We keep losing orders from waterworks, compressor rooms and oil stores because we have no small shut-off valve. I want a DN50 butterfly valve with a hand lever, the wafer sort that is clamped between two pipe flanges. It must shut tight at 10 bar on water, air or oil from 5 to 75 °C, and seal to the flanges without loose gaskets. The flanges are EN 1092 PN10/16: 165 mm across, four M16 bolts on a 125 mm circle. Some sites have class 150 with a 120.7 mm circle. Face to face is 43 mm (EN 558 series 20) and the bore is 52 mm. Fully open, at least 40% of that bore should be free.

People will work it outdoors, with one gloved hand and no more than 80 N. It has to stay where it's put against the flow, in steps of 15 degrees or finer, and sites want to be able to block it during maintenance. Someone will lean on the handle with 250 N, and that mustn't break it. Keep everything within 240 mm of the pipe's centreline, upwards and sideways, and under 3.5 kg, since one fitter holds it while putting the bolts in. Some customers will later swap the handle for an actuator with an ISO 5211 F05 foot, a 35 mm spigot 3 mm deep and an 11 mm square drive. The seals must be renewable on site with ordinary hand tools.

Plan on 5,000 a year at a factory cost of about 35 euros. We're an iron foundry with a machine shop, and we buy in die castings. Our drills and reamers go no deeper than ten diameters, and assembly is a bench with hand presses, so no fitting by file.

## Design

**What the brief means in forces**

- Pressure on the shut disc: 1 MPa × π/4 × 52² = 2,120 N, carried by the stem.
- Torque to unseat the disc: I design for 10 Nm, an estimate to be confirmed on the first valves.
- Leaning on the end of the handle: 250 N × 0.2 m = 50 Nm into the latch or the stops.

**1. A loose rubber liner seals everything**

A liner bonded into the body would stay put by itself, but renewing it means sending the body back. A loose NBR liner can be folded in by hand, and NBR suits water, air and oil at 75 °C. It sits on a 64 mm land and is 6 mm thick at the bore. Its lips lie in recesses 6 mm deep in both faces of the body.

The outer band of each lip, from 64 to 82 mm, stands 1 to 1.8 mm proud. The pipe flanges press it flush, which replaces the gaskets. That moves about 3,000 mm³ of rubber per side, and the sloped back of the lip and the gap round it leave about 4,100 mm³ to take it. Without that room the rubber would bulge into the bore.

**2. A thin disc on one through stem**

Two stub stems would leave the middle of the disc slimmer, but each needs its own fastening in the wetted disc, to be undone at every liner change. One through stem simply draws out upwards.

The disc has a 20 mm rib round the stem and a plate that tapers from 9 mm to about 5 mm at the rim. Open, the liner leaves 2,000 mm² between its hub flats, and the coated rib hides 20.5 × 45 = 920 mm². So 1,080 mm² is free, 51% of the bore.

A stainless disc would need no coat, but the 35 euro aim favours ductile iron dipped in 0.25 mm of polyamide. The iron is turned to 52.7 mm, so the coated 53.2 mm disc presses 0.6 mm into the rubber everywhere between the hubs. The rim is rounded to R3.5, which keeps its corners out of the rubber. The coated hub ends press 1 mm into flats in the liner and seal round the stem at every angle.

**3. Stem and bushes**

The stem runs in three bronze bushes: foot, neck and top. The foot takes 2,120 × 43/81.5 = 1,120 N. At the shoulder of the 9.4 mm journal, 18.5 mm from the middle of that bearing, bending gives 1,120 × 18.5 / 81.5 mm³ = 250 MPa. Annealed 304 yields at about 200 MPa, so the stem is 420, hardened and tempered.

Its drive is oblong, 10 × 10.5 mm, so the disc fits only in line with a slot in the stem's end. That slot shows the disc's position when the lever is off.

Two O-rings in the top bush back up the rubber seals and keep dirt out. Each 2 mm cord sits in a 1.65 mm gap, a squeeze of 17.5%. A circlip under a screwed retainer keeps the stem in, also when the handle is off for an actuator. The retainer's screw heads lie 3.3 mm below the top face, clear of the actuator's 3 mm spigot.

**4. Holding the disc: gaps, not friction**

A friction clamp with a mean radius of 25 mm and a coefficient of 0.15 needs 10,000 / (0.15 × 25) = 2.7 kN of preload. Every swing would then take 20 Nm, or 121 N with the hand 165 mm out. That breaks the 80 N limit.

I use a sprung trigger under the grip instead. Its nose rises through a window in the lever into one of ten gaps, 10 degrees apart. The gaps are in the underside of a cap, so rain and dirt don't settle in them. The nose reaches 3 to 4 mm up beside the teeth, and a 10 degree squeeze drops it 1.3 mm clear.

At 50 Nm a tooth pushes on the nose's tongue with about 1,000 N. A 3.7 mm tongue on a shoulder 0.8 mm below the teeth would see about 120 MPa at its foot, only 1.3 under the yield of 160. So the tongue is 3.8 mm thick and its shoulder 0.5 mm below the teeth, which brings the push from 2.4 to 2.1 mm above the foot: 120 × 2.1/2.4 × (3.7/3.8)² = 100 MPa, a margin of 1.6.

The spring has a rate of 1.2 N/mm and pushes with 8 N latched and 23 N squeezed. At the fingers that is 23 × 64/95 = 15 N. The site can put a 2.5 mm pin of its own through 3 mm holes in lever and trigger to block the latch.

**5. Lever and cap**

At 80 N the hand must be at least 125 mm from the stem. I put its middle at about 165 mm, which gives 61 N. A knee lifts the grip, and with the lever along the pipe about 85 mm stays free between trigger and flange rim, enough for a glove.

Leaning on the grip's end also twists its open channel, hardest at the lower edge just past the knee. With 3.3 mm walls I estimate 120 MPa there, a margin of 1.3. The walls are 4 mm, and the stress falls at least as fast as they thicken: 120 × 3.3/4 = 99 MPa, a margin of 1.6. The extra is on the outside, because the spring needs the room inside.

The cap's two screw pillars stop the lever at both ends. A 10 mm spigot under each pillar carries the load into the body. At 50 Nm the arm pushes on one pillar, about 19 mm from the stem, with 2,600 N. Over the 44 mm² of its spigot alone that is 59 MPa, against a yield in shear of about 92: a margin just over 1.5 without any friction under the cap. A 9 mm spigot has only 29 mm² round its screw hole and would be at yield, with 90 MPa.

**6. The body**

Milled from a block, the body would start as nearly 12 kg of iron, so it is sand cast in our own foundry. Four lugs have slots 19 mm wide that take M16 bolts on both circles. The neck carries the F05 top 138 mm above the pipe's axis, and flutes in it make room for nuts and spanner.

The stem's bores are all cut from the top in one set-up. The floor of the foot seat is 183 mm down. For the 18.5 mm drill that goes ahead of the reamer, that is 9.9 diameters, just inside our limit. The seats in neck and foot are both 19 mm, so one reamer does both and the neck guides it.

**Making**

- Body: sand cast grey iron, parted midway between the faces, drafted both ways; faces and bores machined; epoxy powder.
- Disc: sand cast, turned under size by the coat, broached through, dipped with its bore plugged.
- Liner: compression moulded, with side cores for the stem holes.
- Stem: turned from bar, milled, hardened, ground.
- Bushes: turned from bronze bar, outside to h6.
- Lever, trigger, cap: aluminium die castings. At 5,000 sets a year the dies pay, because gaps, ticks and spigots come out of them ready formed.
- Retainer, nameplate: stamped. Spring: coiled.
- Bought: O-rings, circlip, rivets, pins, screws, washers, nuts.

**Assembly**

1. Lay the foot bush in through the waterway and press it home with a piloted drift down the neck. Gauge the neck bush and its seat, then press in neck and top bushes from above, each to its stop.
2. Fold the liner in and seat its lips.
3. Push the greased disc in edge first and turn it shut.
4. Fit O-rings and circlip to the stem, push it through, and screw down the retainer.
5. Rivet trigger and spring into the lever, and set it on the stem along the slot.
6. Fit the cap, screws, washers and nuts.
7. Test shell and seat, then fix the nameplate.

**Check against the brief**

- Flanges, both bolt circles, 43 mm, 52 mm bore: met; the slots' centres run from 114 to 125 mm. At the stem the liner's flats narrow the bore to 45 mm.
- Free area of 40%: met, 51%.
- Tight at 10 bar from 5 to 75 °C, and no gaskets: to be tested.
- 80 N with one gloved hand: 61 N at the estimated torque; to be tested.
- Staying put against the flow: not shown. The flow's torque on the part-open disc has to be worked out and set against the latch's 50 Nm.
- Steps of 15 degrees: met, 10 degrees. The nose has about half a degree of play each way before paint.
- Blocking: met, with a 2.5 mm pin that the site provides.
- Outdoors: not met yet. Spring and retainer are blackened steel and would rust; they must become stainless or be plated.
- 250 N on the handle: to be tested. I estimate 100 MPa at the lever's worst edge, and about as much at the foot of the trigger's tongue, against a yield of 160, a margin of 1.6. The cap's spigots have just over 1.5 without friction. Before release all three must pass the 250 N test. These sums are for a push along the swing; leaning down on the grip is still to be calculated for stem, lever and cap.
- 240 mm: met, 209 mm up and 206 mm sideways.
- 3.5 kg: met, 2.77 kg.
- F05 actuator: met, once cap and lever are off: 35 mm recess with 3.3 mm free for the 3 mm spigot, 11 mm square, four holes on 50 mm.
- Renewable seals: met with hex keys, a spanner and circlip pliers, but the valve must come out of the line.
- Ten diameters for drills and reamers: met, 9.9 at the foot seat, with hardly any to spare.
- Hand presses, no filing: no step needs a file; the bushes' pressing force must be checked against the presses.
- 35 euros: not costed; parts and labour must be priced before release. The coated iron disc, the die castings and the missing gaskets serve it.

A further weak spot: only its press fit holds the neck bush against the push of the rubber. So its fit is tighter than the others', and every neck bush and its seat are gauged before pressing. Whether the loosest fit outholds the rubber at 75 °C needs a sum before release.

design.py (build123d, millimetres) builds the pieces and their assembly, and ends with product, the parts list, where each made piece names the folder of its shop programs. Its other words: bodies: what moves as one, the first standing still; joins: how the copies of a body hold; joints: a tree, each at 0 in the pose drawn; after: joints that move first; holds_by: the pair that keeps a setting, or hand, or load; flexible: thin and springy; stops: copies that meet at the end of a range; springs: their two ends; order: each copy with the way it comes from, and how far; show: about six seconds of the product at work; stands: false if it is held, hung or bolted down; mounted: what a wall, door or bench holds; part_of: the larger machine; yearly: how many are made in a year; spec: the ratings, loads, sizes and flows of such a product; turn: leaves its place by turning; tolerances: datums, sizes and fits that matter, by piece.

FILE: design.py
"""Lever-operated wafer butterfly valve, DN50 PN10, drawn shut. The pipe runs along x."""
from functools import cache
from math import cos, radians, sin, tan

from build123d import *


# Body; heights are from the pipe's axis
FACE_TO_FACE, RING_D = 43, 93  # EN 558 series 20
SEAT_D, SEAT_W, SEAT_EDGE, LIP_ROOM_D = 64, 31, 1, 84  # the land that carries the liner, and the recesses for its lips
BOLT_CIRCLE, SLOT_W, SLOT_RUN = 125, 19, 5.5  # EN 1092 PN10/16, four M16; the slots also take class 150
LUG_R, LUG_T = 17, 13
PAD_OUT, PAD_H, PAD_T, PAD_SLOPE = 47.5, 33, 41, 14
FOOT_DROP, FOOT_W, FOOT_T, FOOT_DRAFT = 67, 24, 31, 9
NECK_W, NECK_T, NECK_TOP, NECK_D = 37.5, 31, 97, 36
BASE_T, BASE_TOP = 35, 64
FLUTE_R, FLUTE_Z = 10, (106, 123)  # hollows in the neck, under the bolt holes
TOP, FLANGE_D, FLANGE_T = 138, 65, 13  # ISO 5211 F05
TOP_CIRCLE, TOP_HOLE, RECESS_D = 50, 6.6, 35  # ISO 5211 F05
RECESS_H, CLIP_POCKET_H, DRAIN_D, DRAIN_ANGLE = 6.5, 1.15, 4, 135
BUSH_SEAT, NECK_BORE, TOP_SEAT, REAMED, MOUTH_EDGE = 19, 20.5, 22, 0.5, 0.3  # one reamer cuts the seats in neck and foot
SAND_DRAFT, SAND_FILLET, SAND_EDGE, SEAM_W, SEAM_H = 2, 2.5, 1.5, 1.4, 0.3

# Liner and disc
BORE, MOUTH_D, MOUTH_L, LINER_D, LINER_W = 52, 55, 3, 82, 47
STEP_D, STEP_W, BAND_D, BAND_W = 62, 42, 64, 45  # the pipe flanges clear the face's inner step, and press its outer band flush with the body
HEEL_D, LIP_T = 68, 5  # outside its heel the lip's back slopes away, as room for the squeezed rubber
HUB_SEAT, SEAT_BAND, RAMP = 22.5, 24, (7, 5)  # the flats under the disc's hubs, and their length
STEM_GRIP, BOSS_PLAY = 0.8, 0.2  # the liner's holes are under the stem's size, and its bosses under the bush seats'
RIM_SQUEEZE, HUB_SQUEEZE, DIP_COAT = 0.6, 1, 0.25  # how far the coated disc presses into the rubber
DISC_D, DISC_HUB = BORE + 2 * (RIM_SQUEEZE - DIP_COAT), HUB_SEAT + HUB_SQUEEZE - DIP_COAT  # the bare iron
DISC_T, RIM_T, RIB_D, DISC_STOCK = 9, 4.5, 20, 1.5
CROWN_R, CROWN_H = 3.5, 1.4  # the rounded sealing edge

# Stem and what carries it
STEM_D, JOURNAL_D, PLAY, SQUARE_PLAY, PRESS = 14, 9.5, 0.1, 0.05, 0.04
TOP_SQUARE, STEM_OUT, SQUARE_SUNK = 11, 12, 4  # ISO 5211 parallel square, starting below the flange's face
INDEX_W, INDEX_DEPTH = 2, 1  # a slot in the stem's end shows how the disc stands
DRIVE, DRIVE_TOP, DRIVE_END, STEM_END = (10, 10.5), -1, -20, -44  # oblong, so that the disc fits only in line with the slot
SOCKET_TOP, SOCKET_PILOT = -3, 10.2
BUSH_START, BUSH_L, FOOT_BUSH_L, COLLAR_D, COLLAR_H = 33, 20, 12, 20.2, 2
NECK_PRESS = 0.05  # its fit alone holds the neck bush against the liner's thrust
PRESS_LEAD, SEAL_LEAD = (0.4, 1.5), (0.65, 2)  # lead-ins on the bushes: depth, length
FOOT_FLOOR, NECK_STEP = -BUSH_START - FOOT_BUSH_L, BUSH_START + BUSH_L - COLLAR_H
O_BORE, O_CORD, O_GROOVE_D, O_GROOVE_W, O_HEIGHTS = 10.5, 2, 10.7, 2.65, (TOP - 15, TOP - 22)
CLIP_GROOVE_D, CLIP_GROOVE_W, CLIP_T, CLIP_BACK, CLIP_LUG, CLIP_EYE = 13.4, 1.1, 1, 2.1, 3.5, 1.7  # DIN 471, 14 x 1
CLIP_Z = TOP - RECESS_H - CLIP_POCKET_H
RETAINER_D, RETAINER_T, RETAINER_BORE, RETAINER_PITCH, RETAINER_HOLE = 34.8, 1.52, 14.8, 28, 3.4
M3, M3_CORE, M3_DEPTH, M3_DRILLED = 3, 2.5, 8, 10

# Nameplate
PLATE_W, PLATE_H, PLATE_T, PLATE_R, PLATE_Z = 34, 29, 0.46, 1, 80.5
TACK_D, TACK_L, TACK_PITCH, TACK_HOLE, TACK_DRILLED = 2, 5, 28.5, 2.2, 6

# Cap, with x through the middle of its fan; heights are from the top flange
CAP_R, CAP_H, CAP_ROUND, CAP_WALL, ROOF_Z = 32, 33, 14, 3.5, 29
FAN_R, FAN_ANGLE = 51.5, 52.5
CAP_CORNER, CAP_BLEND = (-6, 31.2), (-13, 10)  # the back of a screw boss
TEETH_Z, POSITIONS, TRAVEL, OVERTRAVEL = 23, 10, 90, 0.7  # paint takes up the overtravel: at either stop the tongue faces its gap
GAP, GAP_W = [(41.8, 21), (42.6, 27.8), (48.5, 27.4), (54, 30.5), (54.5, 21)], 4.6
TEETH_IN, HUB_PLAY = 38.5, 0.6  # a ring ties the teeth behind the gaps; another keeps the lever down
PILLAR, HEAD_SEAT, HEAD_BORE = 7, 25, 10.8
SPIGOT_D, SPIGOT_H, SPIGOT_SEAT, SPIGOT_SEAT_H = 10, 3, 10.1, 3.5  # under each pillar, to locate the cap in the flange
TICK_R, TICK_L, TICK_W, MARK_DEPTH, ARROW_R, ARROW_ANGLE = 47.5, 4, 1.6, 0.6, 40, 50
OUT_DRAFT, WALL_DRAFT, IN_DRAFT, BLADE_DRAFT = 1.5, 2, 3, 1.2
GATE_LAND = 0.8  # a flat where a die casting's gate is trimmed
WASHER_T, NUT_H = 1.6, 5.2  # DIN 127 and ISO 4032, M6

# Lever, along x; (x, z) are from the middle of the top flange
LEVER_Z, WALL, HUB_D, HUB_TOP = 1, 4, 24.4, 17.5
ARM_W, ARM_TOP, ARM_END, ARM_EDGE = 23.8, 16.5, 80, 2.5
KNEE_AT, KNEE_R, KNEE_W, KNEE_T = (61, 0, 16.2), 25, 22.4, 6  # blends the arm's shoulders into the grip
HUB_FOOT_D = 20  # stands on the stem's shoulder
CHANNEL, CHANNEL_TOP = [(10.2, 6), (40, 6.5), (81, 6.5)], 11.5  # half its plan: the walls are thick from the hub through the knee
FLARE = [(105, 14), (210, 14)]  # from there they thin out into the grip
GRIP_CENTRE, GRIP_ARC, GRIP_R, GRIP_FLAT, GRIP_DEEP, GRIP_ANGLES = (188, -103), 173.7, 12.5, 1, 26.7, (-56, 2)
RIM = [(77.5, LEVER_Z), (92, 15.5), (143, 49.5), (212, 57.5)]  # the lower edge: knee, then an arc
POINTER, POINTER_T = [(60, 15), (61.5, 29), (80, 29), (80, 15)], 4
WINDOW_X, WINDOW_W, WINDOW_R = (41.5, 58.7), 8.2, 3
PIVOT, PIVOT_D, RIVET_HOLE, PIVOT_HOLE, PIVOT_GRIP = (74.5, 6.3), 3, 3.1, 3.2, 26
LOCK, LOCK_D = (99, 28.5), 3  # takes a locking pin through lever and trigger

# Trigger, in the lever's coordinates
TRIGGER_W, TRIGGER_T, SQUEEZE = 15, 6, 10
FRONT_W, BOSS_D, BOSS_W = 11, 9.4, 11.8  # inside the lever's channel
SPINE = [(42, PIVOT[1]), (83, PIVOT[1]), (98.5, 21.5), (150, 33.3), (195, 33.2)]  # two straights, then an arc
NOSE, NOSE_R = [(7, 44, 58.5, 7.5), (22.5, 44.5, 56.5, 6.9)], 2.6  # foot and top: height, from, to, thickness
TONGUE, TONGUE_T, TONGUE_EDGE = [(45.3, 21), (45.6, 27), (54.3, 25.5), (55.8, 21)], 3.8, 0.4  # the part that enters a gap
WEB, WEB_T = [(77, 7), (97, 32), (102, 33), (138, 34), (138, 32), (98, 22), (83, 7)], 4  # inside the lever
RIBS, RIB_L, RIB_W = [(179, 36.2), (185, 35.9), (191, 35.5)], 10, 4
TOE_X = 39.8
SPRING_AT, SPRING_TILT, SPRING_D, SPRING_WIRE, SPRING_L = (142, 36.8), 20, 12, 0.9, 20.4
SPRING_FREE, SPRING_COILS, PEG_D, PEG_H = 27, 4, 10.2, 3.6

LOW = (Align.CENTER, Align.CENTER, Align.MIN)
HIGH = (Align.CENTER, Align.CENTER, Align.MAX)
PLATE_SEAT = Plane((-NECK_T / 2, 0, PLATE_Z), (0, -1, 0), (-1, 0, 0)).location
SPRING_SEAT = Pos(SPRING_AT[0], 0, SPRING_AT[1]) * Rot(0, -SPRING_TILT, 0)


def cast_slab(outline, thickness, draft=SAND_DRAFT, edge=SAND_EDGE):
    """A (y, z) outline, drafted both ways from the parting at x = 0, with rounded edges."""
    with BuildPart() as slab:
        extrude(Plane.YZ * outline, thickness / 2, dir=(1, 0, 0), taper=draft)
        fillet(slab.edges().group_by(Axis.X)[-1], edge)
        mirror(about=Plane.YZ)
    return slab.part


def block(width, z0, z1, corner=2.5):
    with BuildSketch() as outline, Locations((0, (z0 + z1) / 2)):
        RectangleRounded(width, z1 - z0, corner)
    return outline.sketch


def flute():
    low, high = FLUTE_Z
    with BuildPart() as hollow:
        with BuildSketch(Plane.XZ):
            with BuildLine():
                end = CenterArc((0, low), FLUTE_R, -90, 90)
                Polyline(end @ 1, (FLUTE_R, high), (0, high), end @ 0)
            make_face()
        revolve(axis=Axis.Z)
    return hollow.part


@cache
def body_casting():
    with BuildSketch() as lugs:
        with PolarLocations(BOLT_CIRCLE / 4, 4, 45):
            SlotCenterToCenter(BOLT_CIRCLE / 2, 2 * LUG_R)
        square = BOLT_CIRCLE * cos(radians(45))
        with GridLocations(0, square, 1, 2):
            Rectangle(square, 2 * LUG_R)
    with BuildSketch() as circle:
        Circle(RING_D / 2)
    ring = cast_slab(Rot(0, 0, 90) * circle.sketch, FACE_TO_FACE, edge=0.8)
    neck = cast_slab(block(NECK_W, 0, NECK_TOP), BASE_T)
    foot = cast_slab(block(FOOT_W, -FOOT_DROP, 0, corner=2.2), FOOT_T, edge=1)
    with BuildSketch() as pad:
        with Locations((-PAD_OUT, 0)):
            Rectangle(PAD_OUT / 2, PAD_H + 2 * PAD_SLOPE, align=(Align.MIN, Align.CENTER))
        chamfer(pad.vertices().group_by(Axis.X)[0], PAD_SLOPE)
        fillet(pad.vertices(), 4)
    with BuildPart() as casting:
        add(ring)
        for lump, blend in ((neck, SAND_FILLET + 0.5), (foot, SAND_FILLET + 0.5), (cast_slab(lugs.sketch, LUG_T), SAND_FILLET)):
            before = casting.part
            add(lump)
            fillet(new_edges(before, lump, combined=casting.part), blend)
        add(cast_slab(pad.sketch, PAD_T))
        with BuildSketch(Plane.YZ):  # the seam along the parting
            add([lugs.sketch, circle.sketch, pad.sketch, block(NECK_W, 0, NECK_TOP)])
            offset(amount=SEAM_H)
        extrude(amount=SEAM_W / 2, both=True, taper=30)
        # Both sides of the neck step in, one for the nameplate; the foot's sole slopes up from the parting
        with BuildSketch(Plane.XZ):
            Polygon((BASE_T / 2 + 1, BASE_TOP - 2), (BASE_T / 2 + 1, TOP), (NECK_T / 2, TOP), (NECK_T / 2, BASE_TOP + 1), align=None)
            Polygon((0, -FOOT_DROP), (BASE_T / 2, -FOOT_DROP), (BASE_T / 2, BASE_T / 2 * tan(radians(FOOT_DRAFT)) - FOOT_DROP), align=None)
            mirror(about=Plane.YZ)
        extrude(amount=NECK_W, both=True, mode=Mode.SUBTRACT)
        with BuildSketch(Plane.XZ):
            under = TOP - FLANGE_T
            Polygon((0, NECK_TOP - 1.5), (NECK_T / 2 - 1, NECK_TOP - 1.5), (NECK_D / 2, NECK_TOP - 0.5), (NECK_D / 2, under),
                    (FLANGE_D / 2, under), (FLANGE_D / 2, TOP), (0, TOP), align=None)
        revolve(axis=Axis.Z)
        with PolarLocations(TOP_CIRCLE / 2, 4, 45):
            add(flute(), mode=Mode.SUBTRACT)
        with BuildSketch(Plane.YZ):
            with PolarLocations((BOLT_CIRCLE - SLOT_RUN) / 2, 4, 45):
                SlotCenterToCenter(SLOT_RUN, SLOT_W)
        extrude(amount=LUG_T / 2 + SAND_FILLET, both=True, taper=-SAND_DRAFT, mode=Mode.SUBTRACT)
    return casting.part


def drilled(d, depth, point=118):
    """A blind hole down from z = 0, with the drill's point."""
    with BuildPart() as hole:
        with BuildSketch(Plane.XZ):
            Polygon((0, 0), (0, -depth - d / 2 / tan(radians(point / 2))), (d / 2, -depth), (d / 2, 0), align=None)
        revolve(axis=Axis.Z)
    return hole.part


def land_edge():
    """(x, radius) along the land and round its chamfer, for body and liner alike."""
    return [(0, SEAT_D / 2), (SEAT_W / 2 - SEAT_EDGE, SEAT_D / 2), (SEAT_W / 2, SEAT_D / 2 + SEAT_EDGE)]


def make_body():
    with BuildPart() as body:
        add(body_casting())
        with BuildSketch():  # seat and recesses for the liner
            Polygon((0, 0), (LINER_W, 0), (LINER_W, LIP_ROOM_D / 2), (SEAT_W / 2, LIP_ROOM_D / 2), *land_edge()[::-1], align=None)
            mirror(about=Plane.YZ)
        revolve(axis=Axis.X, mode=Mode.SUBTRACT)
        with Locations((0, 0, TOP)):  # the stem's bore steps down, with a stop for each bush
            Hole((BUSH_SEAT - REAMED) / 2, TOP - FOOT_FLOOR)
            Hole(BUSH_SEAT / 2, TOP - FOOT_FLOOR - REAMED)
            add(drilled(NECK_BORE, TOP - NECK_STEP, 140), mode=Mode.SUBTRACT)
            Hole(RECESS_D / 2, RECESS_H)
            with Locations((0, 0, -RECESS_H)):
                CounterSinkHole(TOP_SEAT / 2, TOP_SEAT / 2 + MOUTH_EDGE, CLIP_POCKET_H + BUSH_L, 90)
            with PolarLocations(RECESS_D / 2, 1, DRAIN_ANGLE):
                Hole(DRAIN_D / 2, TOP - FLUTE_Z[0])
            with PolarLocations(TOP_CIRCLE / 2, 4, 45):
                Hole(TOP_HOLE / 2, FLANGE_T)
            with PolarLocations(TOP_CIRCLE / 2, 2, 45):
                Hole(SPIGOT_SEAT / 2, SPIGOT_SEAT_H)
        with Locations((0, 0, TOP - RECESS_H)), GridLocations(0, RETAINER_PITCH, 1, 2):
            Hole(M3 / 2, M3_DEPTH)
            add(drilled(M3_CORE, M3_DRILLED), mode=Mode.SUBTRACT)
        with Locations(PLATE_SEAT), GridLocations(TACK_PITCH, 0, 2, 1):
            add(drilled(TACK_D, TACK_DRILLED), mode=Mode.SUBTRACT)
    return body.part


def waterway():
    """The liner's bore: round, with two flats for the disc's hubs that ramp out toward the bevelled, stepped mouths."""
    with BuildPart() as way:
        with BuildSketch():
            Polygon((0, 0), (BAND_W / 2, 0), (BAND_W / 2, BAND_D / 2), (STEP_W / 2, STEP_D / 2), (STEP_W / 2, MOUTH_D / 2),
                    (STEP_W / 2 - MOUTH_L, BORE / 2), (0, BORE / 2), align=None)
            mirror(about=Plane.YZ)
        revolve(axis=Axis.X)
        with BuildSketch(Plane.XZ):
            x, z = SEAT_BAND / 2 + RAMP[0], HUB_SEAT + RAMP[1]
            Polygon((-SEAT_BAND / 2, HUB_SEAT), (SEAT_BAND / 2, HUB_SEAT), (x, z), (-x, z), align=None)
            mirror(about=Plane.XZ)
        extrude(amount=BORE, both=True, mode=Mode.SUBTRACT)
    return way.part


def make_liner():
    with BuildPart() as liner:
        with BuildSketch() as section:
            Polygon((0, 0), (BAND_W / 2, 0), (BAND_W / 2, BAND_D / 2), (LINER_W / 2, LINER_D / 2), (LINER_W / 2 - LIP_T, LINER_D / 2),
                    (SEAT_W / 2, HEEL_D / 2), *land_edge()[::-1], align=None)
            fillet(section.vertices().group_by(Axis.Y)[-1], 1.4)
            mirror(about=Plane.YZ)
        revolve(axis=Axis.X)
        Cylinder((BUSH_SEAT - BOSS_PLAY) / 2, 2 * BUSH_START)  # bosses line the holes up, and back the hub seals on the bushes
        add(waterway(), mode=Mode.SUBTRACT)
        Cylinder((STEM_D - STEM_GRIP) / 2, LINER_D, align=LOW, mode=Mode.SUBTRACT)
        Cylinder((JOURNAL_D - STEM_GRIP) / 2, LINER_D, align=HIGH, mode=Mode.SUBTRACT)
    return liner.part


def disc_casting():
    """A tapered plate with a rib, inside a sphere that leaves stock on rim and hubs."""
    with BuildPart() as disc:
        with BuildSketch():
            edge = DISC_D / 2 + 3
            Polygon((-DISC_T / 2, 0), (DISC_T / 2, 0), (RIM_T / 2, edge), (-RIM_T / 2, edge), align=None)
        revolve(axis=Axis.X)
        with BuildSketch() as rib:
            Circle(RIB_D / 2)
            Rectangle(RIM_T, RIB_D + 12)
            fillet(rib.vertices().filter_by(lambda v: 1 < abs(v.Y) < RIB_D / 2), 6)
        extrude(amount=edge, both=True)
        Sphere(DISC_D / 2 + DISC_STOCK, mode=Mode.INTERSECT)
    return disc.part


def make_disc():
    with BuildPart() as disc:
        add(disc_casting())
        with BuildSketch():  # the crown keeps the rim's corners clear of the rubber
            Rectangle(2 * RIB_D, DISC_D / 2 - CROWN_H, align=(Align.CENTER, Align.MIN))
            with Locations((0, DISC_D / 2 - CROWN_R)):
                Circle(CROWN_R)
        revolve(axis=Axis.X, mode=Mode.INTERSECT)
        Box(LINER_D, LINER_D, 2 * DISC_HUB, mode=Mode.INTERSECT)
        for hub, depth in ((Plane.XY, DISC_HUB - SOCKET_TOP), (Plane.XY.reverse(), DISC_HUB + DRIVE_END)):
            with Locations(hub.offset(DISC_HUB)):  # both hubs meet the rubber with a round bore; the socket lies between
                CounterSinkHole(STEM_D / 2, STEM_D / 2 + MOUTH_EDGE, depth, 90)
        Hole(SOCKET_PILOT / 2)
        Box(*DRIVE, DISC_D, mode=Mode.SUBTRACT)
    return disc.part


def make_stem():
    radius, journal, head = (STEM_D - PLAY) / 2, (JOURNAL_D - PLAY) / 2, TOP + STEM_OUT
    with BuildPart() as stem:
        with BuildSketch(Plane.XZ) as section:
            Polygon((0, STEM_END), (journal, STEM_END), (journal, DRIVE_END), (radius, DRIVE_END), (radius, head), (0, head), align=None)
            ends = section.vertices().group_by(Axis.X)
            chamfer([*ends[-1], ends[1].sort_by(Axis.Y)[0]], 1)
            with Locations([(O_GROOVE_D / 2, z) for z in O_HEIGHTS]):
                Rectangle(radius, O_GROOVE_W, align=(Align.MIN, Align.CENTER), mode=Mode.SUBTRACT)
            with Locations((CLIP_GROOVE_D / 2, CLIP_Z)):
                Rectangle(radius, CLIP_GROOVE_W, align=Align.MIN, mode=Mode.SUBTRACT)
        revolve(axis=Axis.Z)
        for flats, z0, z1 in (((TOP_SQUARE, TOP_SQUARE), TOP - SQUARE_SUNK, head), (DRIVE, DRIVE_END, DRIVE_TOP)):
            with BuildSketch(Plane.XY.offset(z0)):
                Circle(STEM_D)
                Rectangle(*[across - SQUARE_PLAY for across in flats], mode=Mode.SUBTRACT)
            extrude(amount=z1 - z0, mode=Mode.SUBTRACT)
        with Locations((0, 0, head)):
            Box(INDEX_W, STEM_D, INDEX_DEPTH, align=HIGH, mode=Mode.SUBTRACT)
    return stem.part


def bush_outline(seat, bore, length, mouth=(MOUTH_EDGE, MOUTH_EDGE), collar=None, press=PRESS):
    """(diameter, height) up the outside and up the bore. The bore is as much over size as pressing closes it."""
    seat, bore = seat + press, bore + PRESS
    top = [(seat, length - COLLAR_H), (collar, length - COLLAR_H), (collar, length)] if collar else [(seat, length)]
    return ([(seat - 2 * PRESS_LEAD[0], 0), (seat, PRESS_LEAD[1]), *top],
            [(bore + 2 * MOUTH_EDGE, 0), (bore, MOUTH_EDGE), (bore, length - mouth[1]), (bore + 2 * mouth[0], length)])


TOP_BUSH = bush_outline(TOP_SEAT, STEM_D, BUSH_L, mouth=SEAL_LEAD)
NECK_BUSH = bush_outline(BUSH_SEAT, STEM_D, BUSH_L, collar=COLLAR_D, press=NECK_PRESS)
FOOT_BUSH = bush_outline(BUSH_SEAT, JOURNAL_D, FOOT_BUSH_L)


def bush(outside, inside):
    with BuildPart() as sleeve:
        with BuildSketch(Plane.XZ):
            Polygon(*[(d / 2, z) for d, z in outside + inside[::-1]], align=None)
        revolve(axis=Axis.Z)
    return sleeve.part


def make_top_bush():
    return bush(*TOP_BUSH)


def make_neck_bush():
    return bush(*NECK_BUSH)


def make_foot_bush():
    return bush(*FOOT_BUSH)


def make_retainer():
    with BuildPart() as retainer:
        with BuildSketch():
            Circle(RETAINER_D / 2)
            Circle(RETAINER_BORE / 2, mode=Mode.SUBTRACT)
            with GridLocations(0, RETAINER_PITCH, 1, 2):
                Circle(RETAINER_HOLE / 2, mode=Mode.SUBTRACT)
        extrude(amount=RETAINER_T)
    return retainer.part


def make_nameplate():
    with BuildPart() as plate:
        with BuildSketch():
            RectangleRounded(PLATE_W, PLATE_H, PLATE_R)
            with GridLocations(TACK_PITCH, 0, 2, 1):
                Circle(TACK_HOLE / 2, mode=Mode.SUBTRACT)
        extrude(amount=PLATE_T)
    return plate.part


def polar(radius, angle):
    return radius * cos(radians(angle)), radius * sin(radians(angle))


def dome(radius, height, corner, draft):
    with BuildPart() as solid:
        Cone(radius, radius - height * tan(radians(draft)), height, align=LOW)
        fillet(solid.edges().sort_by(Axis.Z)[-1], corner)
    return solid.part


def fan(radius, angle, *back):
    """An arc about the stem, closed by the corners behind it; symmetric about x."""
    with BuildSketch() as plan:
        with BuildLine():
            CenterArc((0, 0), radius, -angle, 2 * angle)
            Polyline(polar(radius, angle), *back, *[(x, -y) for x, y in back[::-1]], polar(radius, -angle))
        make_face()
        fillet(plan.vertices(), 2.2)
    return plan.sketch


@cache
def cap_outside():
    with BuildPart() as cap:
        extrude(fan(FAN_R, FAN_ANGLE, CAP_CORNER, CAP_BLEND), CAP_H, taper=OUT_DRAFT)
        fillet(cap.edges().group_by(Axis.Z)[-1], 1)
        add(dome(CAP_R, CAP_H, CAP_ROUND, OUT_DRAFT))
        split(bisect_by=Plane.YZ.offset(GATE_LAND / 4 - CAP_R))
        with Locations((0, 0, HEAD_SEAT)), GridLocations(0, TOP_CIRCLE, 1, 2):
            sunk = CAP_H - HEAD_SEAT
            Cone(HEAD_BORE / 2, HEAD_BORE / 2 + sunk * tan(radians(IN_DRAFT)), sunk, align=LOW, mode=Mode.SUBTRACT)
        fillet(cap.edges().filter_by_position(Axis.Z, HEAD_SEAT - 0.01, HEAD_SEAT + 0.01).filter_by(GeomType.CIRCLE), 0.4)
        with BuildSketch(Plane.XY.offset(CAP_H).reverse()):  # a tick over each gap, and an arrow at each end
            with PolarLocations(TICK_R, POSITIONS, -TRAVEL / 2, TRAVEL, endpoint=True):
                SlotOverall(TICK_L, TICK_W)
            for side in (1, -1):
                with PolarLocations(ARROW_R, 1, side * ARROW_ANGLE):
                    RegularPolygon(2.4, 3, rotation=side * 90)
        extrude(amount=MARK_DEPTH, taper=15, mode=Mode.SUBTRACT)
        with Locations(Plane.XY.reverse()), GridLocations(0, TOP_CIRCLE, 1, 2):
            add(dome(SPIGOT_D / 2, SPIGOT_H, 0.4, OUT_DRAFT))
    return cap.part


@cache
def cap_inside():
    """The room under the cap: hood, window and tooth gaps, less the screw pillars that stop the lever and the ring that keeps it down."""
    stop = radians(TRAVEL / 2 + OVERTRAVEL)
    stop_face = [(x, ARM_W / 2 / cos(stop) + x * tan(stop)) for x in (2, PILLAR)]
    with BuildSketch() as pillar:
        Polygon(*stop_face, (PILLAR, FAN_R), (-PILLAR, FAN_R), *[(-x, y) for x, y in stop_face[::-1]], align=None)
        fillet(pillar.vertices(), 1.5)
    with BuildPart() as pillars:
        extrude(pillar.sketch, CAP_H, taper=-WALL_DRAFT)
        mirror(about=Plane.XZ)
    with BuildPart() as room:
        extrude(fan(TEETH_IN, FAN_ANGLE - 1, (0, CAP_R - CAP_WALL - 1)), ROOF_Z, taper=WALL_DRAFT)
        fillet(room.edges().group_by(Axis.Z)[-1], 1)
        add(dome(CAP_R - CAP_WALL, ROOF_Z, CAP_ROUND - CAP_WALL, WALL_DRAFT))
        Box(2 * FAN_R, 2 * FAN_R - 10, TEETH_Z, align=(Align.MIN, Align.CENTER, Align.MIN))
        with PolarLocations(0, POSITIONS, -TRAVEL / 2, TRAVEL, endpoint=True):
            add(blade(GAP, GAP_W, WALL_DRAFT))
        add(pillars.part, mode=Mode.SUBTRACT)
        with BuildSketch(Plane.XZ):
            with Locations((HUB_D / 2 - 2, ROOF_Z)):
                Trapezoid(CAP_WALL, ROOF_Z - HUB_TOP - HUB_PLAY, 90 - IN_DRAFT, rotation=180, align=(Align.CENTER, Align.MIN))
        revolve(axis=Axis.Z, mode=Mode.SUBTRACT)
    return room.part


def make_cap():
    with BuildPart() as cap:
        add(cap_outside())
        add(cap_inside(), mode=Mode.SUBTRACT)
        with GridLocations(0, TOP_CIRCLE, 1, 2):
            Hole(TOP_HOLE / 2)
    return cap.part


def blade(corners, thickness, draft=BLADE_DRAFT):
    """An upright (x, z) outline that is drafted from this thickness at its foot."""
    low, high = min(z for _, z in corners), max(z for _, z in corners)
    with BuildPart() as plate:
        with BuildSketch(Plane.XZ) as side:
            Polygon(*corners[::-1], align=None)
            fillet(side.vertices(), 0.8)
        extrude(amount=thickness, both=True)
        with BuildSketch(Plane.YZ), Locations((0, low)):
            Trapezoid(thickness, high - low + 1, 90 - draft, align=(Align.CENTER, Align.MIN))
        extrude(amount=RIM[-1][0], mode=Mode.INTERSECT)
    return plate.part


def grip(radius):
    """A round-backed section swung along the grip's arc, and closed by a round end."""
    start, end = GRIP_ANGLES
    centre = Pos(GRIP_CENTRE[0], 0, GRIP_CENTRE[1])
    tip = Plane(centre * Rot(0, end, 0) * Pos(0, 0, GRIP_ARC - GRIP_R) * Plane.YZ.location)
    with BuildSketch() as half:
        with BuildLine():
            back = CenterArc((GRIP_FLAT, GRIP_FLAT), radius - GRIP_FLAT, IN_DRAFT, 90 - IN_DRAFT)
            foot = PolarLine(back @ 0, GRIP_DEEP - GRIP_R, IN_DRAFT - 90) @ 1
            Polyline(foot, (0, foot.Y), (0, radius), back @ 1)
        make_face()
    with BuildSketch() as section:
        add(half.sketch)
        mirror(about=Plane.YZ)
    bow = Solid.revolve(tip * section.face(), end - start, Axis(centre.position, (0, -1, 0)))
    nose = Solid.revolve(tip * half.face(), 180, Axis(tip.origin, -tip.y_dir))
    return Solid(Shell([face for face in bow.faces() + nose.faces() if abs(tip.to_local_coords(face.center()).Z) > 0.01]))


@cache
def under_lever():
    """All that lies below the lever's lower edge."""
    with BuildPart() as below:
        with BuildSketch(Plane.XZ):
            with BuildLine():
                FilletPolyline((-50, LEVER_Z), *RIM[:2], radius=10)
                ThreePointArc(*RIM[1:])
                Polyline(RIM[-1], (250, RIM[-1][1]), (250, -40), (-50, -40), (-50, LEVER_Z))
            make_face()
        extrude(amount=50, both=True)
    return below.part


def spring_post(seat, root):
    """A slanted seat on an upright boss, with a peg for the spring. The two pegs meet at the end of the squeeze."""
    with BuildPart() as post:
        Cone(SPRING_D / 2 + 2 * root * tan(radians(IN_DRAFT)), SPRING_D / 2, 2 * root, rotation=(0, SPRING_TILT, 90))
        split(bisect_by=Plane.XY, keep=Keep.BOTTOM)
        add(Pos(0, 0, -1) * dome(PEG_D / 2, PEG_H + 1, 0.8, SPRING_TILT + IN_DRAFT))
    return seat * post.part


def hub_foot():
    return Plane.XY.offset(LEVER_Z).reverse() * dome(HUB_FOOT_D / 2, LEVER_Z + SQUARE_SUNK, 0.5, IN_DRAFT)


@cache
def lever_outside():
    with BuildPart() as lever:
        with BuildSketch(Plane.YZ) as arm, Locations((0, LEVER_Z)):
            Trapezoid(ARM_W, ARM_TOP - LEVER_Z, 90 - WALL_DRAFT, align=(Align.CENTER, Align.MIN))
            fillet(arm.vertices().group_by(Axis.Y)[-1], ARM_EDGE)
        extrude(amount=ARM_END)
        with BuildSketch(Plane(KNEE_AT, (0, 1, 0), (1, 0, 0))):
            RectangleRounded(KNEE_W, KNEE_T, ARM_EDGE, align=(Align.CENTER, Align.MAX))
        revolve(axis=Axis(Vector(KNEE_AT) + (0, 0, KNEE_R), (0, -1, 0)), revolution_arc=45)
        add(Pos(0, 0, LEVER_Z) * dome(HUB_D / 2, HUB_TOP - LEVER_Z, 0.8, OUT_DRAFT))
        split(bisect_by=Plane((GATE_LAND - HUB_D / 2, 0, LEVER_Z), z_dir=(1, 0, -tan(radians(OUT_DRAFT)))))
        add(grip(GRIP_R))
        add(blade(POINTER, POINTER_T))
        add(under_lever(), mode=Mode.SUBTRACT)
        add(hub_foot())
    return lever.part


@cache
def lever_inside():
    """The channel that takes the trigger, and the window for its nose."""
    with BuildPart() as hollow:  # of the grip
        with BuildSketch():
            Polygon(*[(x, -y) for x, y in CHANNEL + FLARE], *(CHANNEL + FLARE)[::-1], align=None)
        extrude(amount=GRIP_CENTRE[1] + GRIP_ARC, taper=IN_DRAFT)
        add(grip(GRIP_R - WALL), mode=Mode.INTERSECT)
    with BuildPart() as room:
        with BuildSketch() as plan:
            Polygon(*[(x, -y) for x, y in CHANNEL], *CHANNEL[::-1], align=None)
            fillet(plan.vertices(), 2.5)
        extrude(amount=CHANNEL_TOP, taper=IN_DRAFT)
        fillet(room.edges().group_by(Axis.Z)[-1], 1)
        add(hollow.part)
        with BuildSketch(Plane.XY.offset(CHANNEL_TOP)), Locations((sum(WINDOW_X) / 2, 0)):
            RectangleRounded(WINDOW_X[1] - WINDOW_X[0], WINDOW_W, WINDOW_R)
        extrude(amount=ARM_TOP - CHANNEL_TOP, taper=IN_DRAFT)
        add(spring_post(SPRING_SEAT * Pos(0, 0, SPRING_L) * Rot(0, 180, 0), 6), mode=Mode.SUBTRACT)
    return room.part


def cross_holes(pivot_d):
    with BuildPart() as holes:
        with BuildSketch(Plane.XZ):
            for at, d in ((PIVOT, pivot_d), (LOCK, LOCK_D)):
                with Locations(at):
                    Circle(d / 2)
        extrude(amount=HUB_D, both=True)
    return holes.part


def make_lever():
    with BuildPart() as lever:
        add(lever_outside())
        add(lever_inside(), mode=Mode.SUBTRACT)
        Box(TOP_SQUARE, TOP_SQUARE, 2 * HUB_TOP, mode=Mode.SUBTRACT)  # ISO 5211 square
        add(cross_holes(RIVET_HOLE), mode=Mode.SUBTRACT)
    return lever.part


def spine():
    """The trigger's middle line."""
    with BuildSketch() as side:
        with BuildLine():
            Polyline(SPINE[-1], (SPINE[-1][0], 0), (SPINE[0][0], 0), *SPINE[:3])
            ThreePointArc(*SPINE[2:])
        make_face()
        fillet(side.vertices().sort_by(Axis.X)[2:4], 8)
    return Plane.XZ * Wire(side.edges().filter_by(lambda e: e.bounding_box().min.Y > 1).sort_by(Axis.X))


def seat_pocket():
    return Pos(SPRING_AT[0], 0, SPRING_AT[1] - 10) * dome(4.4, 8, 2.5, 10)  # cores the trigger's spring seat out


@cache
def trigger_casting():
    path = spine()
    legs = path.edges().sort_by(Axis.X)
    ends = [Plane(path @ t, (0, 1, 0), path % t * way) for t, way in ((0, -1), (1, 1))]
    with BuildPart() as nose:
        add(blade(TONGUE, TONGUE_T, WALL_DRAFT))
        chamfer(nose.edges().filter_by(Axis.Y, reverse=True), TONGUE_EDGE)
        for z, x0, x1, thickness in NOSE:
            with BuildSketch(Plane(((x0 + x1) / 2, 0, z))):
                RectangleRounded(x1 - x0, thickness, NOSE_R)
        loft()
    with BuildPart() as trigger:
        for end, width, run in zip(ends, (TRIGGER_W, FRONT_W), (legs[3:], legs[:2])):
            with BuildSketch(end):
                SlotOverall(width, TRIGGER_T)
            sweep(path=Wire(run))
            with BuildSketch(end):
                SlotOverall(width, TRIGGER_T)
                split(bisect_by=Plane.YZ)
            revolve(axis=Axis(end.origin, -end.y_dir), revolution_arc=180)
        for corner, width in zip(legs[2].vertices().sort_by(Axis.X), (FRONT_W, TRIGGER_W)):  # it widens along the rise
            with BuildSketch(Plane(corner.center(), (0, 1, 0), legs[2] % 0)):
                SlotOverall(width, TRIGGER_T)
        loft()
        with BuildSketch(Plane.XY.offset(PIVOT[1])), Locations((PIVOT[0], 0)):
            Polygon((0, -BOSS_W / 2), (BOSS_D / 2, 0.5 - BOSS_W / 2), (BOSS_D / 2, BOSS_W / 2 - 0.5), (0, BOSS_W / 2), align=None)
        revolve(axis=Axis((PIVOT[0], 0, PIVOT[1]), (0, 1, 0)))
        split(bisect_by=Plane.YZ.offset(SPINE[0][0] - FRONT_W / 2 + GATE_LAND / 2))
        add([nose.part, blade(WEB, WEB_T), spring_post(SPRING_SEAT, 3.5)])
        add(seat_pocket(), mode=Mode.SUBTRACT)
        add(Pos(TOE_X, 0, PIVOT[1]) * dome(2.2, CHANNEL_TOP - PIVOT[1], 0.5, IN_DRAFT))  # rests under the lever's arm
        for x, z in RIBS:  # low ribs across the tail
            with BuildSketch(Plane((x, 0, z))):
                SlotOverall(RIB_L, RIB_W, rotation=90)
                split(bisect_by=Plane.YZ)
            revolve(axis=Axis((x, 0, z), (0, 1, 0)))
    return trigger.part


def make_trigger():
    with BuildPart() as trigger:
        add(trigger_casting())
        add(cross_holes(PIVOT_HOLE), mode=Mode.SUBTRACT)
    return trigger.part


def tube(outside, bore, length):
    with BuildPart() as ring:
        Cylinder(outside / 2, length, align=LOW)
        Hole(bore / 2)
    return ring.part


def make_spring():
    return tube(SPRING_D, SPRING_D - 2 * SPRING_WIRE, SPRING_L)


def round_head(d, height):
    with BuildPart() as head:
        with BuildSketch(Plane.XZ):
            with BuildLine():
                Polyline((0, height), (0, 0), (d / 2, 0))
                TangentArc((0, height), (d / 2, 0), tangent=(1, 0))
            make_face()
        revolve(axis=Axis.Z)
    return head.part


def make_pivot_rivet():
    with BuildPart() as rivet:
        add(round_head(1.75 * PIVOT_D, 0.6 * PIVOT_D))
        mirror(about=Plane.XY.offset(-PIVOT_GRIP / 2))
        Cylinder(PIVOT_D / 2, PIVOT_GRIP, align=HIGH)
    return rivet.part


def make_drive_rivet():
    with BuildPart() as rivet:
        add(round_head(3.6, 1.3))
        Cylinder((TACK_D + 0.1) / 2, TACK_L, align=HIGH)  # over its ridges
    return rivet.part


def socket_screw(head, d, length, key):
    top = head.bounding_box().max.Z
    with BuildPart() as screw:
        Cylinder(d / 2, length, align=HIGH)
        chamfer(screw.edges().sort_by(Axis.Z)[0], d / 10)
        add(head)
        with BuildSketch(Plane.XY.offset(0.45 * top)):
            RegularPolygon(key / 2, 6, major_radius=False)
        extrude(amount=top, mode=Mode.SUBTRACT)
    return screw.part


def make_cap_screw():
    with BuildPart() as head:
        Cylinder(5, 6, align=LOW)
        chamfer(head.edges().sort_by(Axis.Z)[-1], 0.5)
    return socket_screw(head.part, 6, 50, 5)


def make_retainer_screw():
    return socket_screw(round_head(5.7, 1.65), M3, 8, 2)


def make_nut():
    with BuildPart() as nut:
        Cylinder(5.8, NUT_H, align=LOW)
        chamfer(nut.edges().filter_by(GeomType.CIRCLE), 0.7)
        with BuildSketch():
            RegularPolygon(5, 6, major_radius=False)
        extrude(amount=NUT_H, mode=Mode.INTERSECT)
        Hole(3)
    return nut.part


def make_lock_washer():
    with BuildPart() as washer:
        add(tube(11.8, 6.1, WASHER_T))
        Box(8, 0.6, 2 * WASHER_T, align=(Align.MIN, Align.CENTER, Align.CENTER), mode=Mode.SUBTRACT)
    return washer.part


def make_circlip():
    with BuildPart() as clip:
        with BuildSketch():
            with Locations((-0.5, 0)):
                Circle(CLIP_GROOVE_D / 2 + CLIP_BACK - 0.5)
            with PolarLocations((CLIP_GROOVE_D + CLIP_LUG) / 2 - 0.2, 2, -17, 34, endpoint=True):
                Circle(CLIP_LUG / 2)
                Circle(CLIP_EYE / 2, mode=Mode.SUBTRACT)
            Circle(CLIP_GROOVE_D / 2, mode=Mode.SUBTRACT)
            Rectangle(STEM_D, 1.6, align=(Align.MIN, Align.CENTER), mode=Mode.SUBTRACT)
        extrude(amount=CLIP_T)
    return clip.part


def make_o_ring():
    with BuildPart() as ring:
        Torus((O_BORE + O_CORD) / 2, O_CORD / 2)  # at its free size
    return ring.part


AXIS = Pos(0, 0, FOOT_DROP)
FLANGE = AXIS * Pos(0, 0, TOP)
LEVER = FLANGE * Rot(0, 0, -90)
CAP = LEVER * Rot(0, 0, TRAVEL / 2)
BOLTS = [CAP * Pos(0, side * TOP_CIRCLE / 2, 0) for side in (-1, 1)]
PLATE = AXIS * PLATE_SEAT

if __name__ == "__main__":
    o_ring, drive_rivet = make_o_ring(), make_drive_rivet()
    cap_screw, lock_washer, nut, retainer_screw = make_cap_screw(), make_lock_washer(), make_nut(), make_retainer_screw()
    assembly = Compound(children=[
        AXIS * make_body(),  # Body-1
        AXIS * make_liner(),  # Liner-1
        AXIS * make_disc(),  # Disc-1
        AXIS * make_stem(),  # Stem-1
        AXIS * Pos(0, 0, CLIP_Z - BUSH_L) * make_top_bush(),  # Top bush-1
        AXIS * Pos(0, 0, BUSH_START) * make_neck_bush(),  # Neck bush-1
        AXIS * Pos(0, 0, FOOT_FLOOR) * make_foot_bush(),  # Foot bush-1
        *[AXIS * Pos(0, 0, z) * o_ring for z in O_HEIGHTS],  # O-ring
        AXIS * Pos(0, 0, CLIP_Z) * make_circlip(),  # Circlip-1
        FLANGE * Pos(0, 0, -RECESS_H) * make_retainer(),  # Retainer-1
        *[FLANGE * Pos(0, side * RETAINER_PITCH / 2, RETAINER_T - RECESS_H) * retainer_screw for side in (-1, 1)],  # Retainer screw
        LEVER * make_lever(),  # Lever-1
        LEVER * make_trigger(),  # Trigger-1
        LEVER * SPRING_SEAT * make_spring(),  # Spring-1
        LEVER * Pos(PIVOT[0], -PIVOT_GRIP / 2, PIVOT[1]) * Rot(90, 0, 0) * make_pivot_rivet(),  # Pivot rivet-1
        CAP * make_cap(),  # Cap-1
        *[bolt * Pos(0, 0, HEAD_SEAT) * cap_screw for bolt in BOLTS],  # Cap screw
        *[bolt * Pos(0, 0, -FLANGE_T - WASHER_T) * lock_washer for bolt in BOLTS],  # Lock washer
        *[bolt * Pos(0, 0, -FLANGE_T - WASHER_T - NUT_H) * nut for bolt in BOLTS],  # Nut
        PLATE * make_nameplate(),  # Nameplate-1
        *[PLATE * Pos(side * TACK_PITCH / 2, 0, PLATE_T) * drive_rivet for side in (-1, 1)],  # Drive rivet
    ])

BLUE, UP = "#1650b4 paint", [0, 0, 1]
product = {
    "name": "Lever-operated wafer butterfly valve DN50 PN10",
    "yearly": 5000,
    "pieces": {
        "Body": {"folder": "body", "material": "cast iron", "finish": BLUE},  # GG25 under epoxy
        "Liner": {"folder": "liner", "material": "rubber NBR", "finish": "black rubber"},
        "Disc": {"folder": "disc", "material": "ductile iron", "finish": "#6e7076 paint"},  # GGG40 under polyamide
        "Stem": {"folder": "stem", "material": "stainless steel 420", "finish": "stainless steel"},
        "Top bush": {"folder": "top_bush", "material": "phosphor bronze", "finish": "bronze"},
        "Neck bush": {"folder": "neck_bush", "material": "phosphor bronze", "finish": "bronze"},
        "Foot bush": {"folder": "foot_bush", "material": "phosphor bronze", "finish": "bronze"},
        "Retainer": {"folder": "retainer", "material": "steel DC01", "finish": "blackened steel"},
        "Lever": {"folder": "lever", "material": "aluminium A380", "finish": BLUE},
        "Trigger": {"folder": "trigger", "material": "aluminium A380", "finish": BLUE},
        "Cap": {"folder": "cap", "material": "aluminium A380", "finish": BLUE},
        "Spring": {"folder": "spring", "material": "spring steel", "finish": "blackened steel"},
        "Nameplate": {"folder": "nameplate", "material": "stainless steel 304", "finish": "#404044 paint"},
        "O-ring": {"bought": f"ORING {O_BORE}x{O_CORD}", "material": "rubber NBR"},
        "Circlip": {"bought": "circlip DIN 471 14 x 1", "material": "stainless spring steel 301", "finish": "stainless steel", "grams": 0.6, "flexible": True},
        "Retainer screw": {"bought": "ISO7380 M3x8", "finish": "stainless steel"},  # fitted with thread locker
        "Pivot rivet": {"bought": f"RIVET {PIVOT_D}x{PIVOT_GRIP}", "finish": "stainless steel"},  # named by its grip; a semi-tubular blank 2 longer
        "Cap screw": {"bought": "ISO4762 M6x50", "finish": "stainless steel"},
        "Lock washer": {"bought": "spring lock washer DIN 127 B6", "material": "stainless steel 304", "finish": "stainless steel", "grams": 1},
        "Nut": {"bought": "ISO4032 M6", "finish": "stainless steel"},
        "Drive rivet": {"bought": "round-head grooved pin ISO 8746 2 x 5", "material": "stainless steel 304", "finish": "stainless steel", "grams": 0.2},
    },
    "bodies": {
        "frame": ["Body-1"],
        "spindle": ["Stem-1", "Disc-1", "O-ring-1", "O-ring-2", "Circlip-1", "Lever-1", "Pivot rivet-1",
                    "Spring-1"],  # the spring's lower end moves with the trigger
        "trigger": ["Trigger-1"],
    },
    "joins": [[copy, "Body-1", "press"] for copy in ("Top bush-1", "Neck bush-1", "Foot bush-1", "Drive rivet-1", "Drive rivet-2")],
    "tolerances": {name: {"features": [{"at": [outside[1][0] / 2, 0, outside[-1][1] / 2], "size": "h6", "ra": 0.8}]}  # tight in any H7 seat
                   for name, (outside, _) in (("Top bush", TOP_BUSH), ("Neck bush", NECK_BUSH), ("Foot bush", FOOT_BUSH))},
    "joints": [
        {"name": "turn", "type": "hinge", "on": "frame", "moves": "spindle", "at": AXIS.position, "axis": UP,
         "range": [-OVERTRAVEL, TRAVEL + OVERTRAVEL], "after": {"squeeze": SQUEEZE}, "holds_by": ["Trigger-1", "Cap-1"]},
        {"name": "squeeze", "type": "hinge", "on": "spindle", "moves": "trigger", "at": (LEVER * Pos(PIVOT[0], 0, PIVOT[1])).position,
         "axis": [-1, 0, 0], "range": [0, SQUEEZE]},
    ],
    "stops": [
        *[{"joint": "turn", "at": at, "between": ["Lever-1", "Cap-1"]} for at in (-OVERTRAVEL, TRAVEL + OVERTRAVEL)],
        *[{"joint": "squeeze", "at": at, "between": ["Trigger-1", "Lever-1"]} for at in (0, SQUEEZE)],
    ],
    "springs": [{"copy": "Spring-1", "from": ["trigger", (LEVER * SPRING_SEAT).position],
                 "to": ["spindle", (LEVER * SPRING_SEAT * Pos(0, 0, SPRING_L)).position]}],
    "order": [
        {"put": ["Body-1"]},
        {"put": ["Foot bush-1"], "path": [[0, 0, 30], [-50, 0, 0]]},  # laid in from the side, and pressed home by a piloted drift through the neck
        {"put": ["Neck bush-1"], "from": UP, "travel": 115},
        {"put": ["Top bush-1"], "from": UP, "travel": 35},
        {"put": ["Liner-1"], "from": [-1, 0, 0], "travel": 50},  # goes in folded, and springs open in its seat
        {"put": ["Disc-1"], "from": [-1, 0, 0], "travel": 55, "turn": {"at": AXIS.position, "axis": UP, "angle": TRAVEL}},  # edge first
        {"group": "stem", "steps": [
            {"put": ["Stem-1"]},
            {"put": ["O-ring-2"], "from": UP, "travel": 45},  # both are stretched over the stem
            {"put": ["O-ring-1"], "from": UP, "travel": 40},
            {"put": ["Circlip-1"], "from": UP, "travel": 30}]},  # spread with pliers
        {"put": ["@stem"], "from": UP, "travel": 190},
        {"put": ["Retainer-1"], "from": UP, "travel": 30},
        {"put": ["Retainer screw-1", "Retainer screw-2"], "from": UP, "travel": 35},
        {"group": "handle", "steps": [
            {"put": ["Lever-1"]},
            {"put": ["Spring-1"], "from": [0, -sin(radians(SPRING_TILT)), -cos(radians(SPRING_TILT))], "travel": 30},
            {"put": ["Trigger-1"], "from": [0, 0, -1], "travel": 50},
            {"put": ["Pivot rivet-1"], "from": [-1, 0, 0], "travel": 35}]},  # goes in with one head; its hollow end is then rolled over
        {"put": ["@handle"], "from": UP, "travel": 25},
        {"put": ["Cap-1"], "from": UP, "travel": 40},
        {"put": ["Cap screw-1", "Cap screw-2"], "from": UP, "travel": 60},
        *[{"put": [f"{piece}-{n}"], "path": [[0, 0, -13], [way, way, 0]]} for piece in ("Lock washer", "Nut") for n, way in ((1, -25), (2, 25))],
        {"put": ["Nameplate-1"], "from": [-1, 0, 0], "travel": 20},
        {"put": ["Drive rivet-1", "Drive rivet-2"], "from": [-1, 0, 0], "travel": 20},
    ],
    "show": [
        {"move": {"squeeze": SQUEEZE}, "seconds": 0.5}, {"move": {"turn": TRAVEL}, "seconds": 1.8}, {"move": {"squeeze": 0}, "seconds": 0.7},
        {"move": {"squeeze": SQUEEZE}, "seconds": 0.7}, {"move": {"turn": 0}, "seconds": 1.8}, {"move": {"squeeze": 0}, "seconds": 0.5},
    ],
    "stands": False,
    "mounted": ["Body-1"],
    "part_of": "pipeline",
    "spec": {
        "size": [83, 268, 276], "grams": 2770,
        "work": [{"drive": "turn", "by": "hand", "out": "turn", "travel": TRAVEL, "newtons": 10000}],  # N mm, to unseat the disc
        "mates": [["Body-1", "wafer valve 50", [FACE_TO_FACE / 2, 0, FOOT_DROP], [1, 0, 0]], ["Body-1", "F05 valve top", FLANGE.position, UP]],
        "loads": [{"joint": "turn", "newton_metres": 10}, {"in": "Body-1", "bar": 10}, {"on": "Disc-1", "newtons": 2120, "way": [1, 0, 0]},
                  {"joint": "turn", "newtons": 250}],
        "flows": [{"of": "water", "bar": 10, "in": [-20, 0, FOOT_DROP], "out": [20, 0, FOOT_DROP], "open": {"turn": TRAVEL}, "shut": {"turn": 0}}],
    },
}
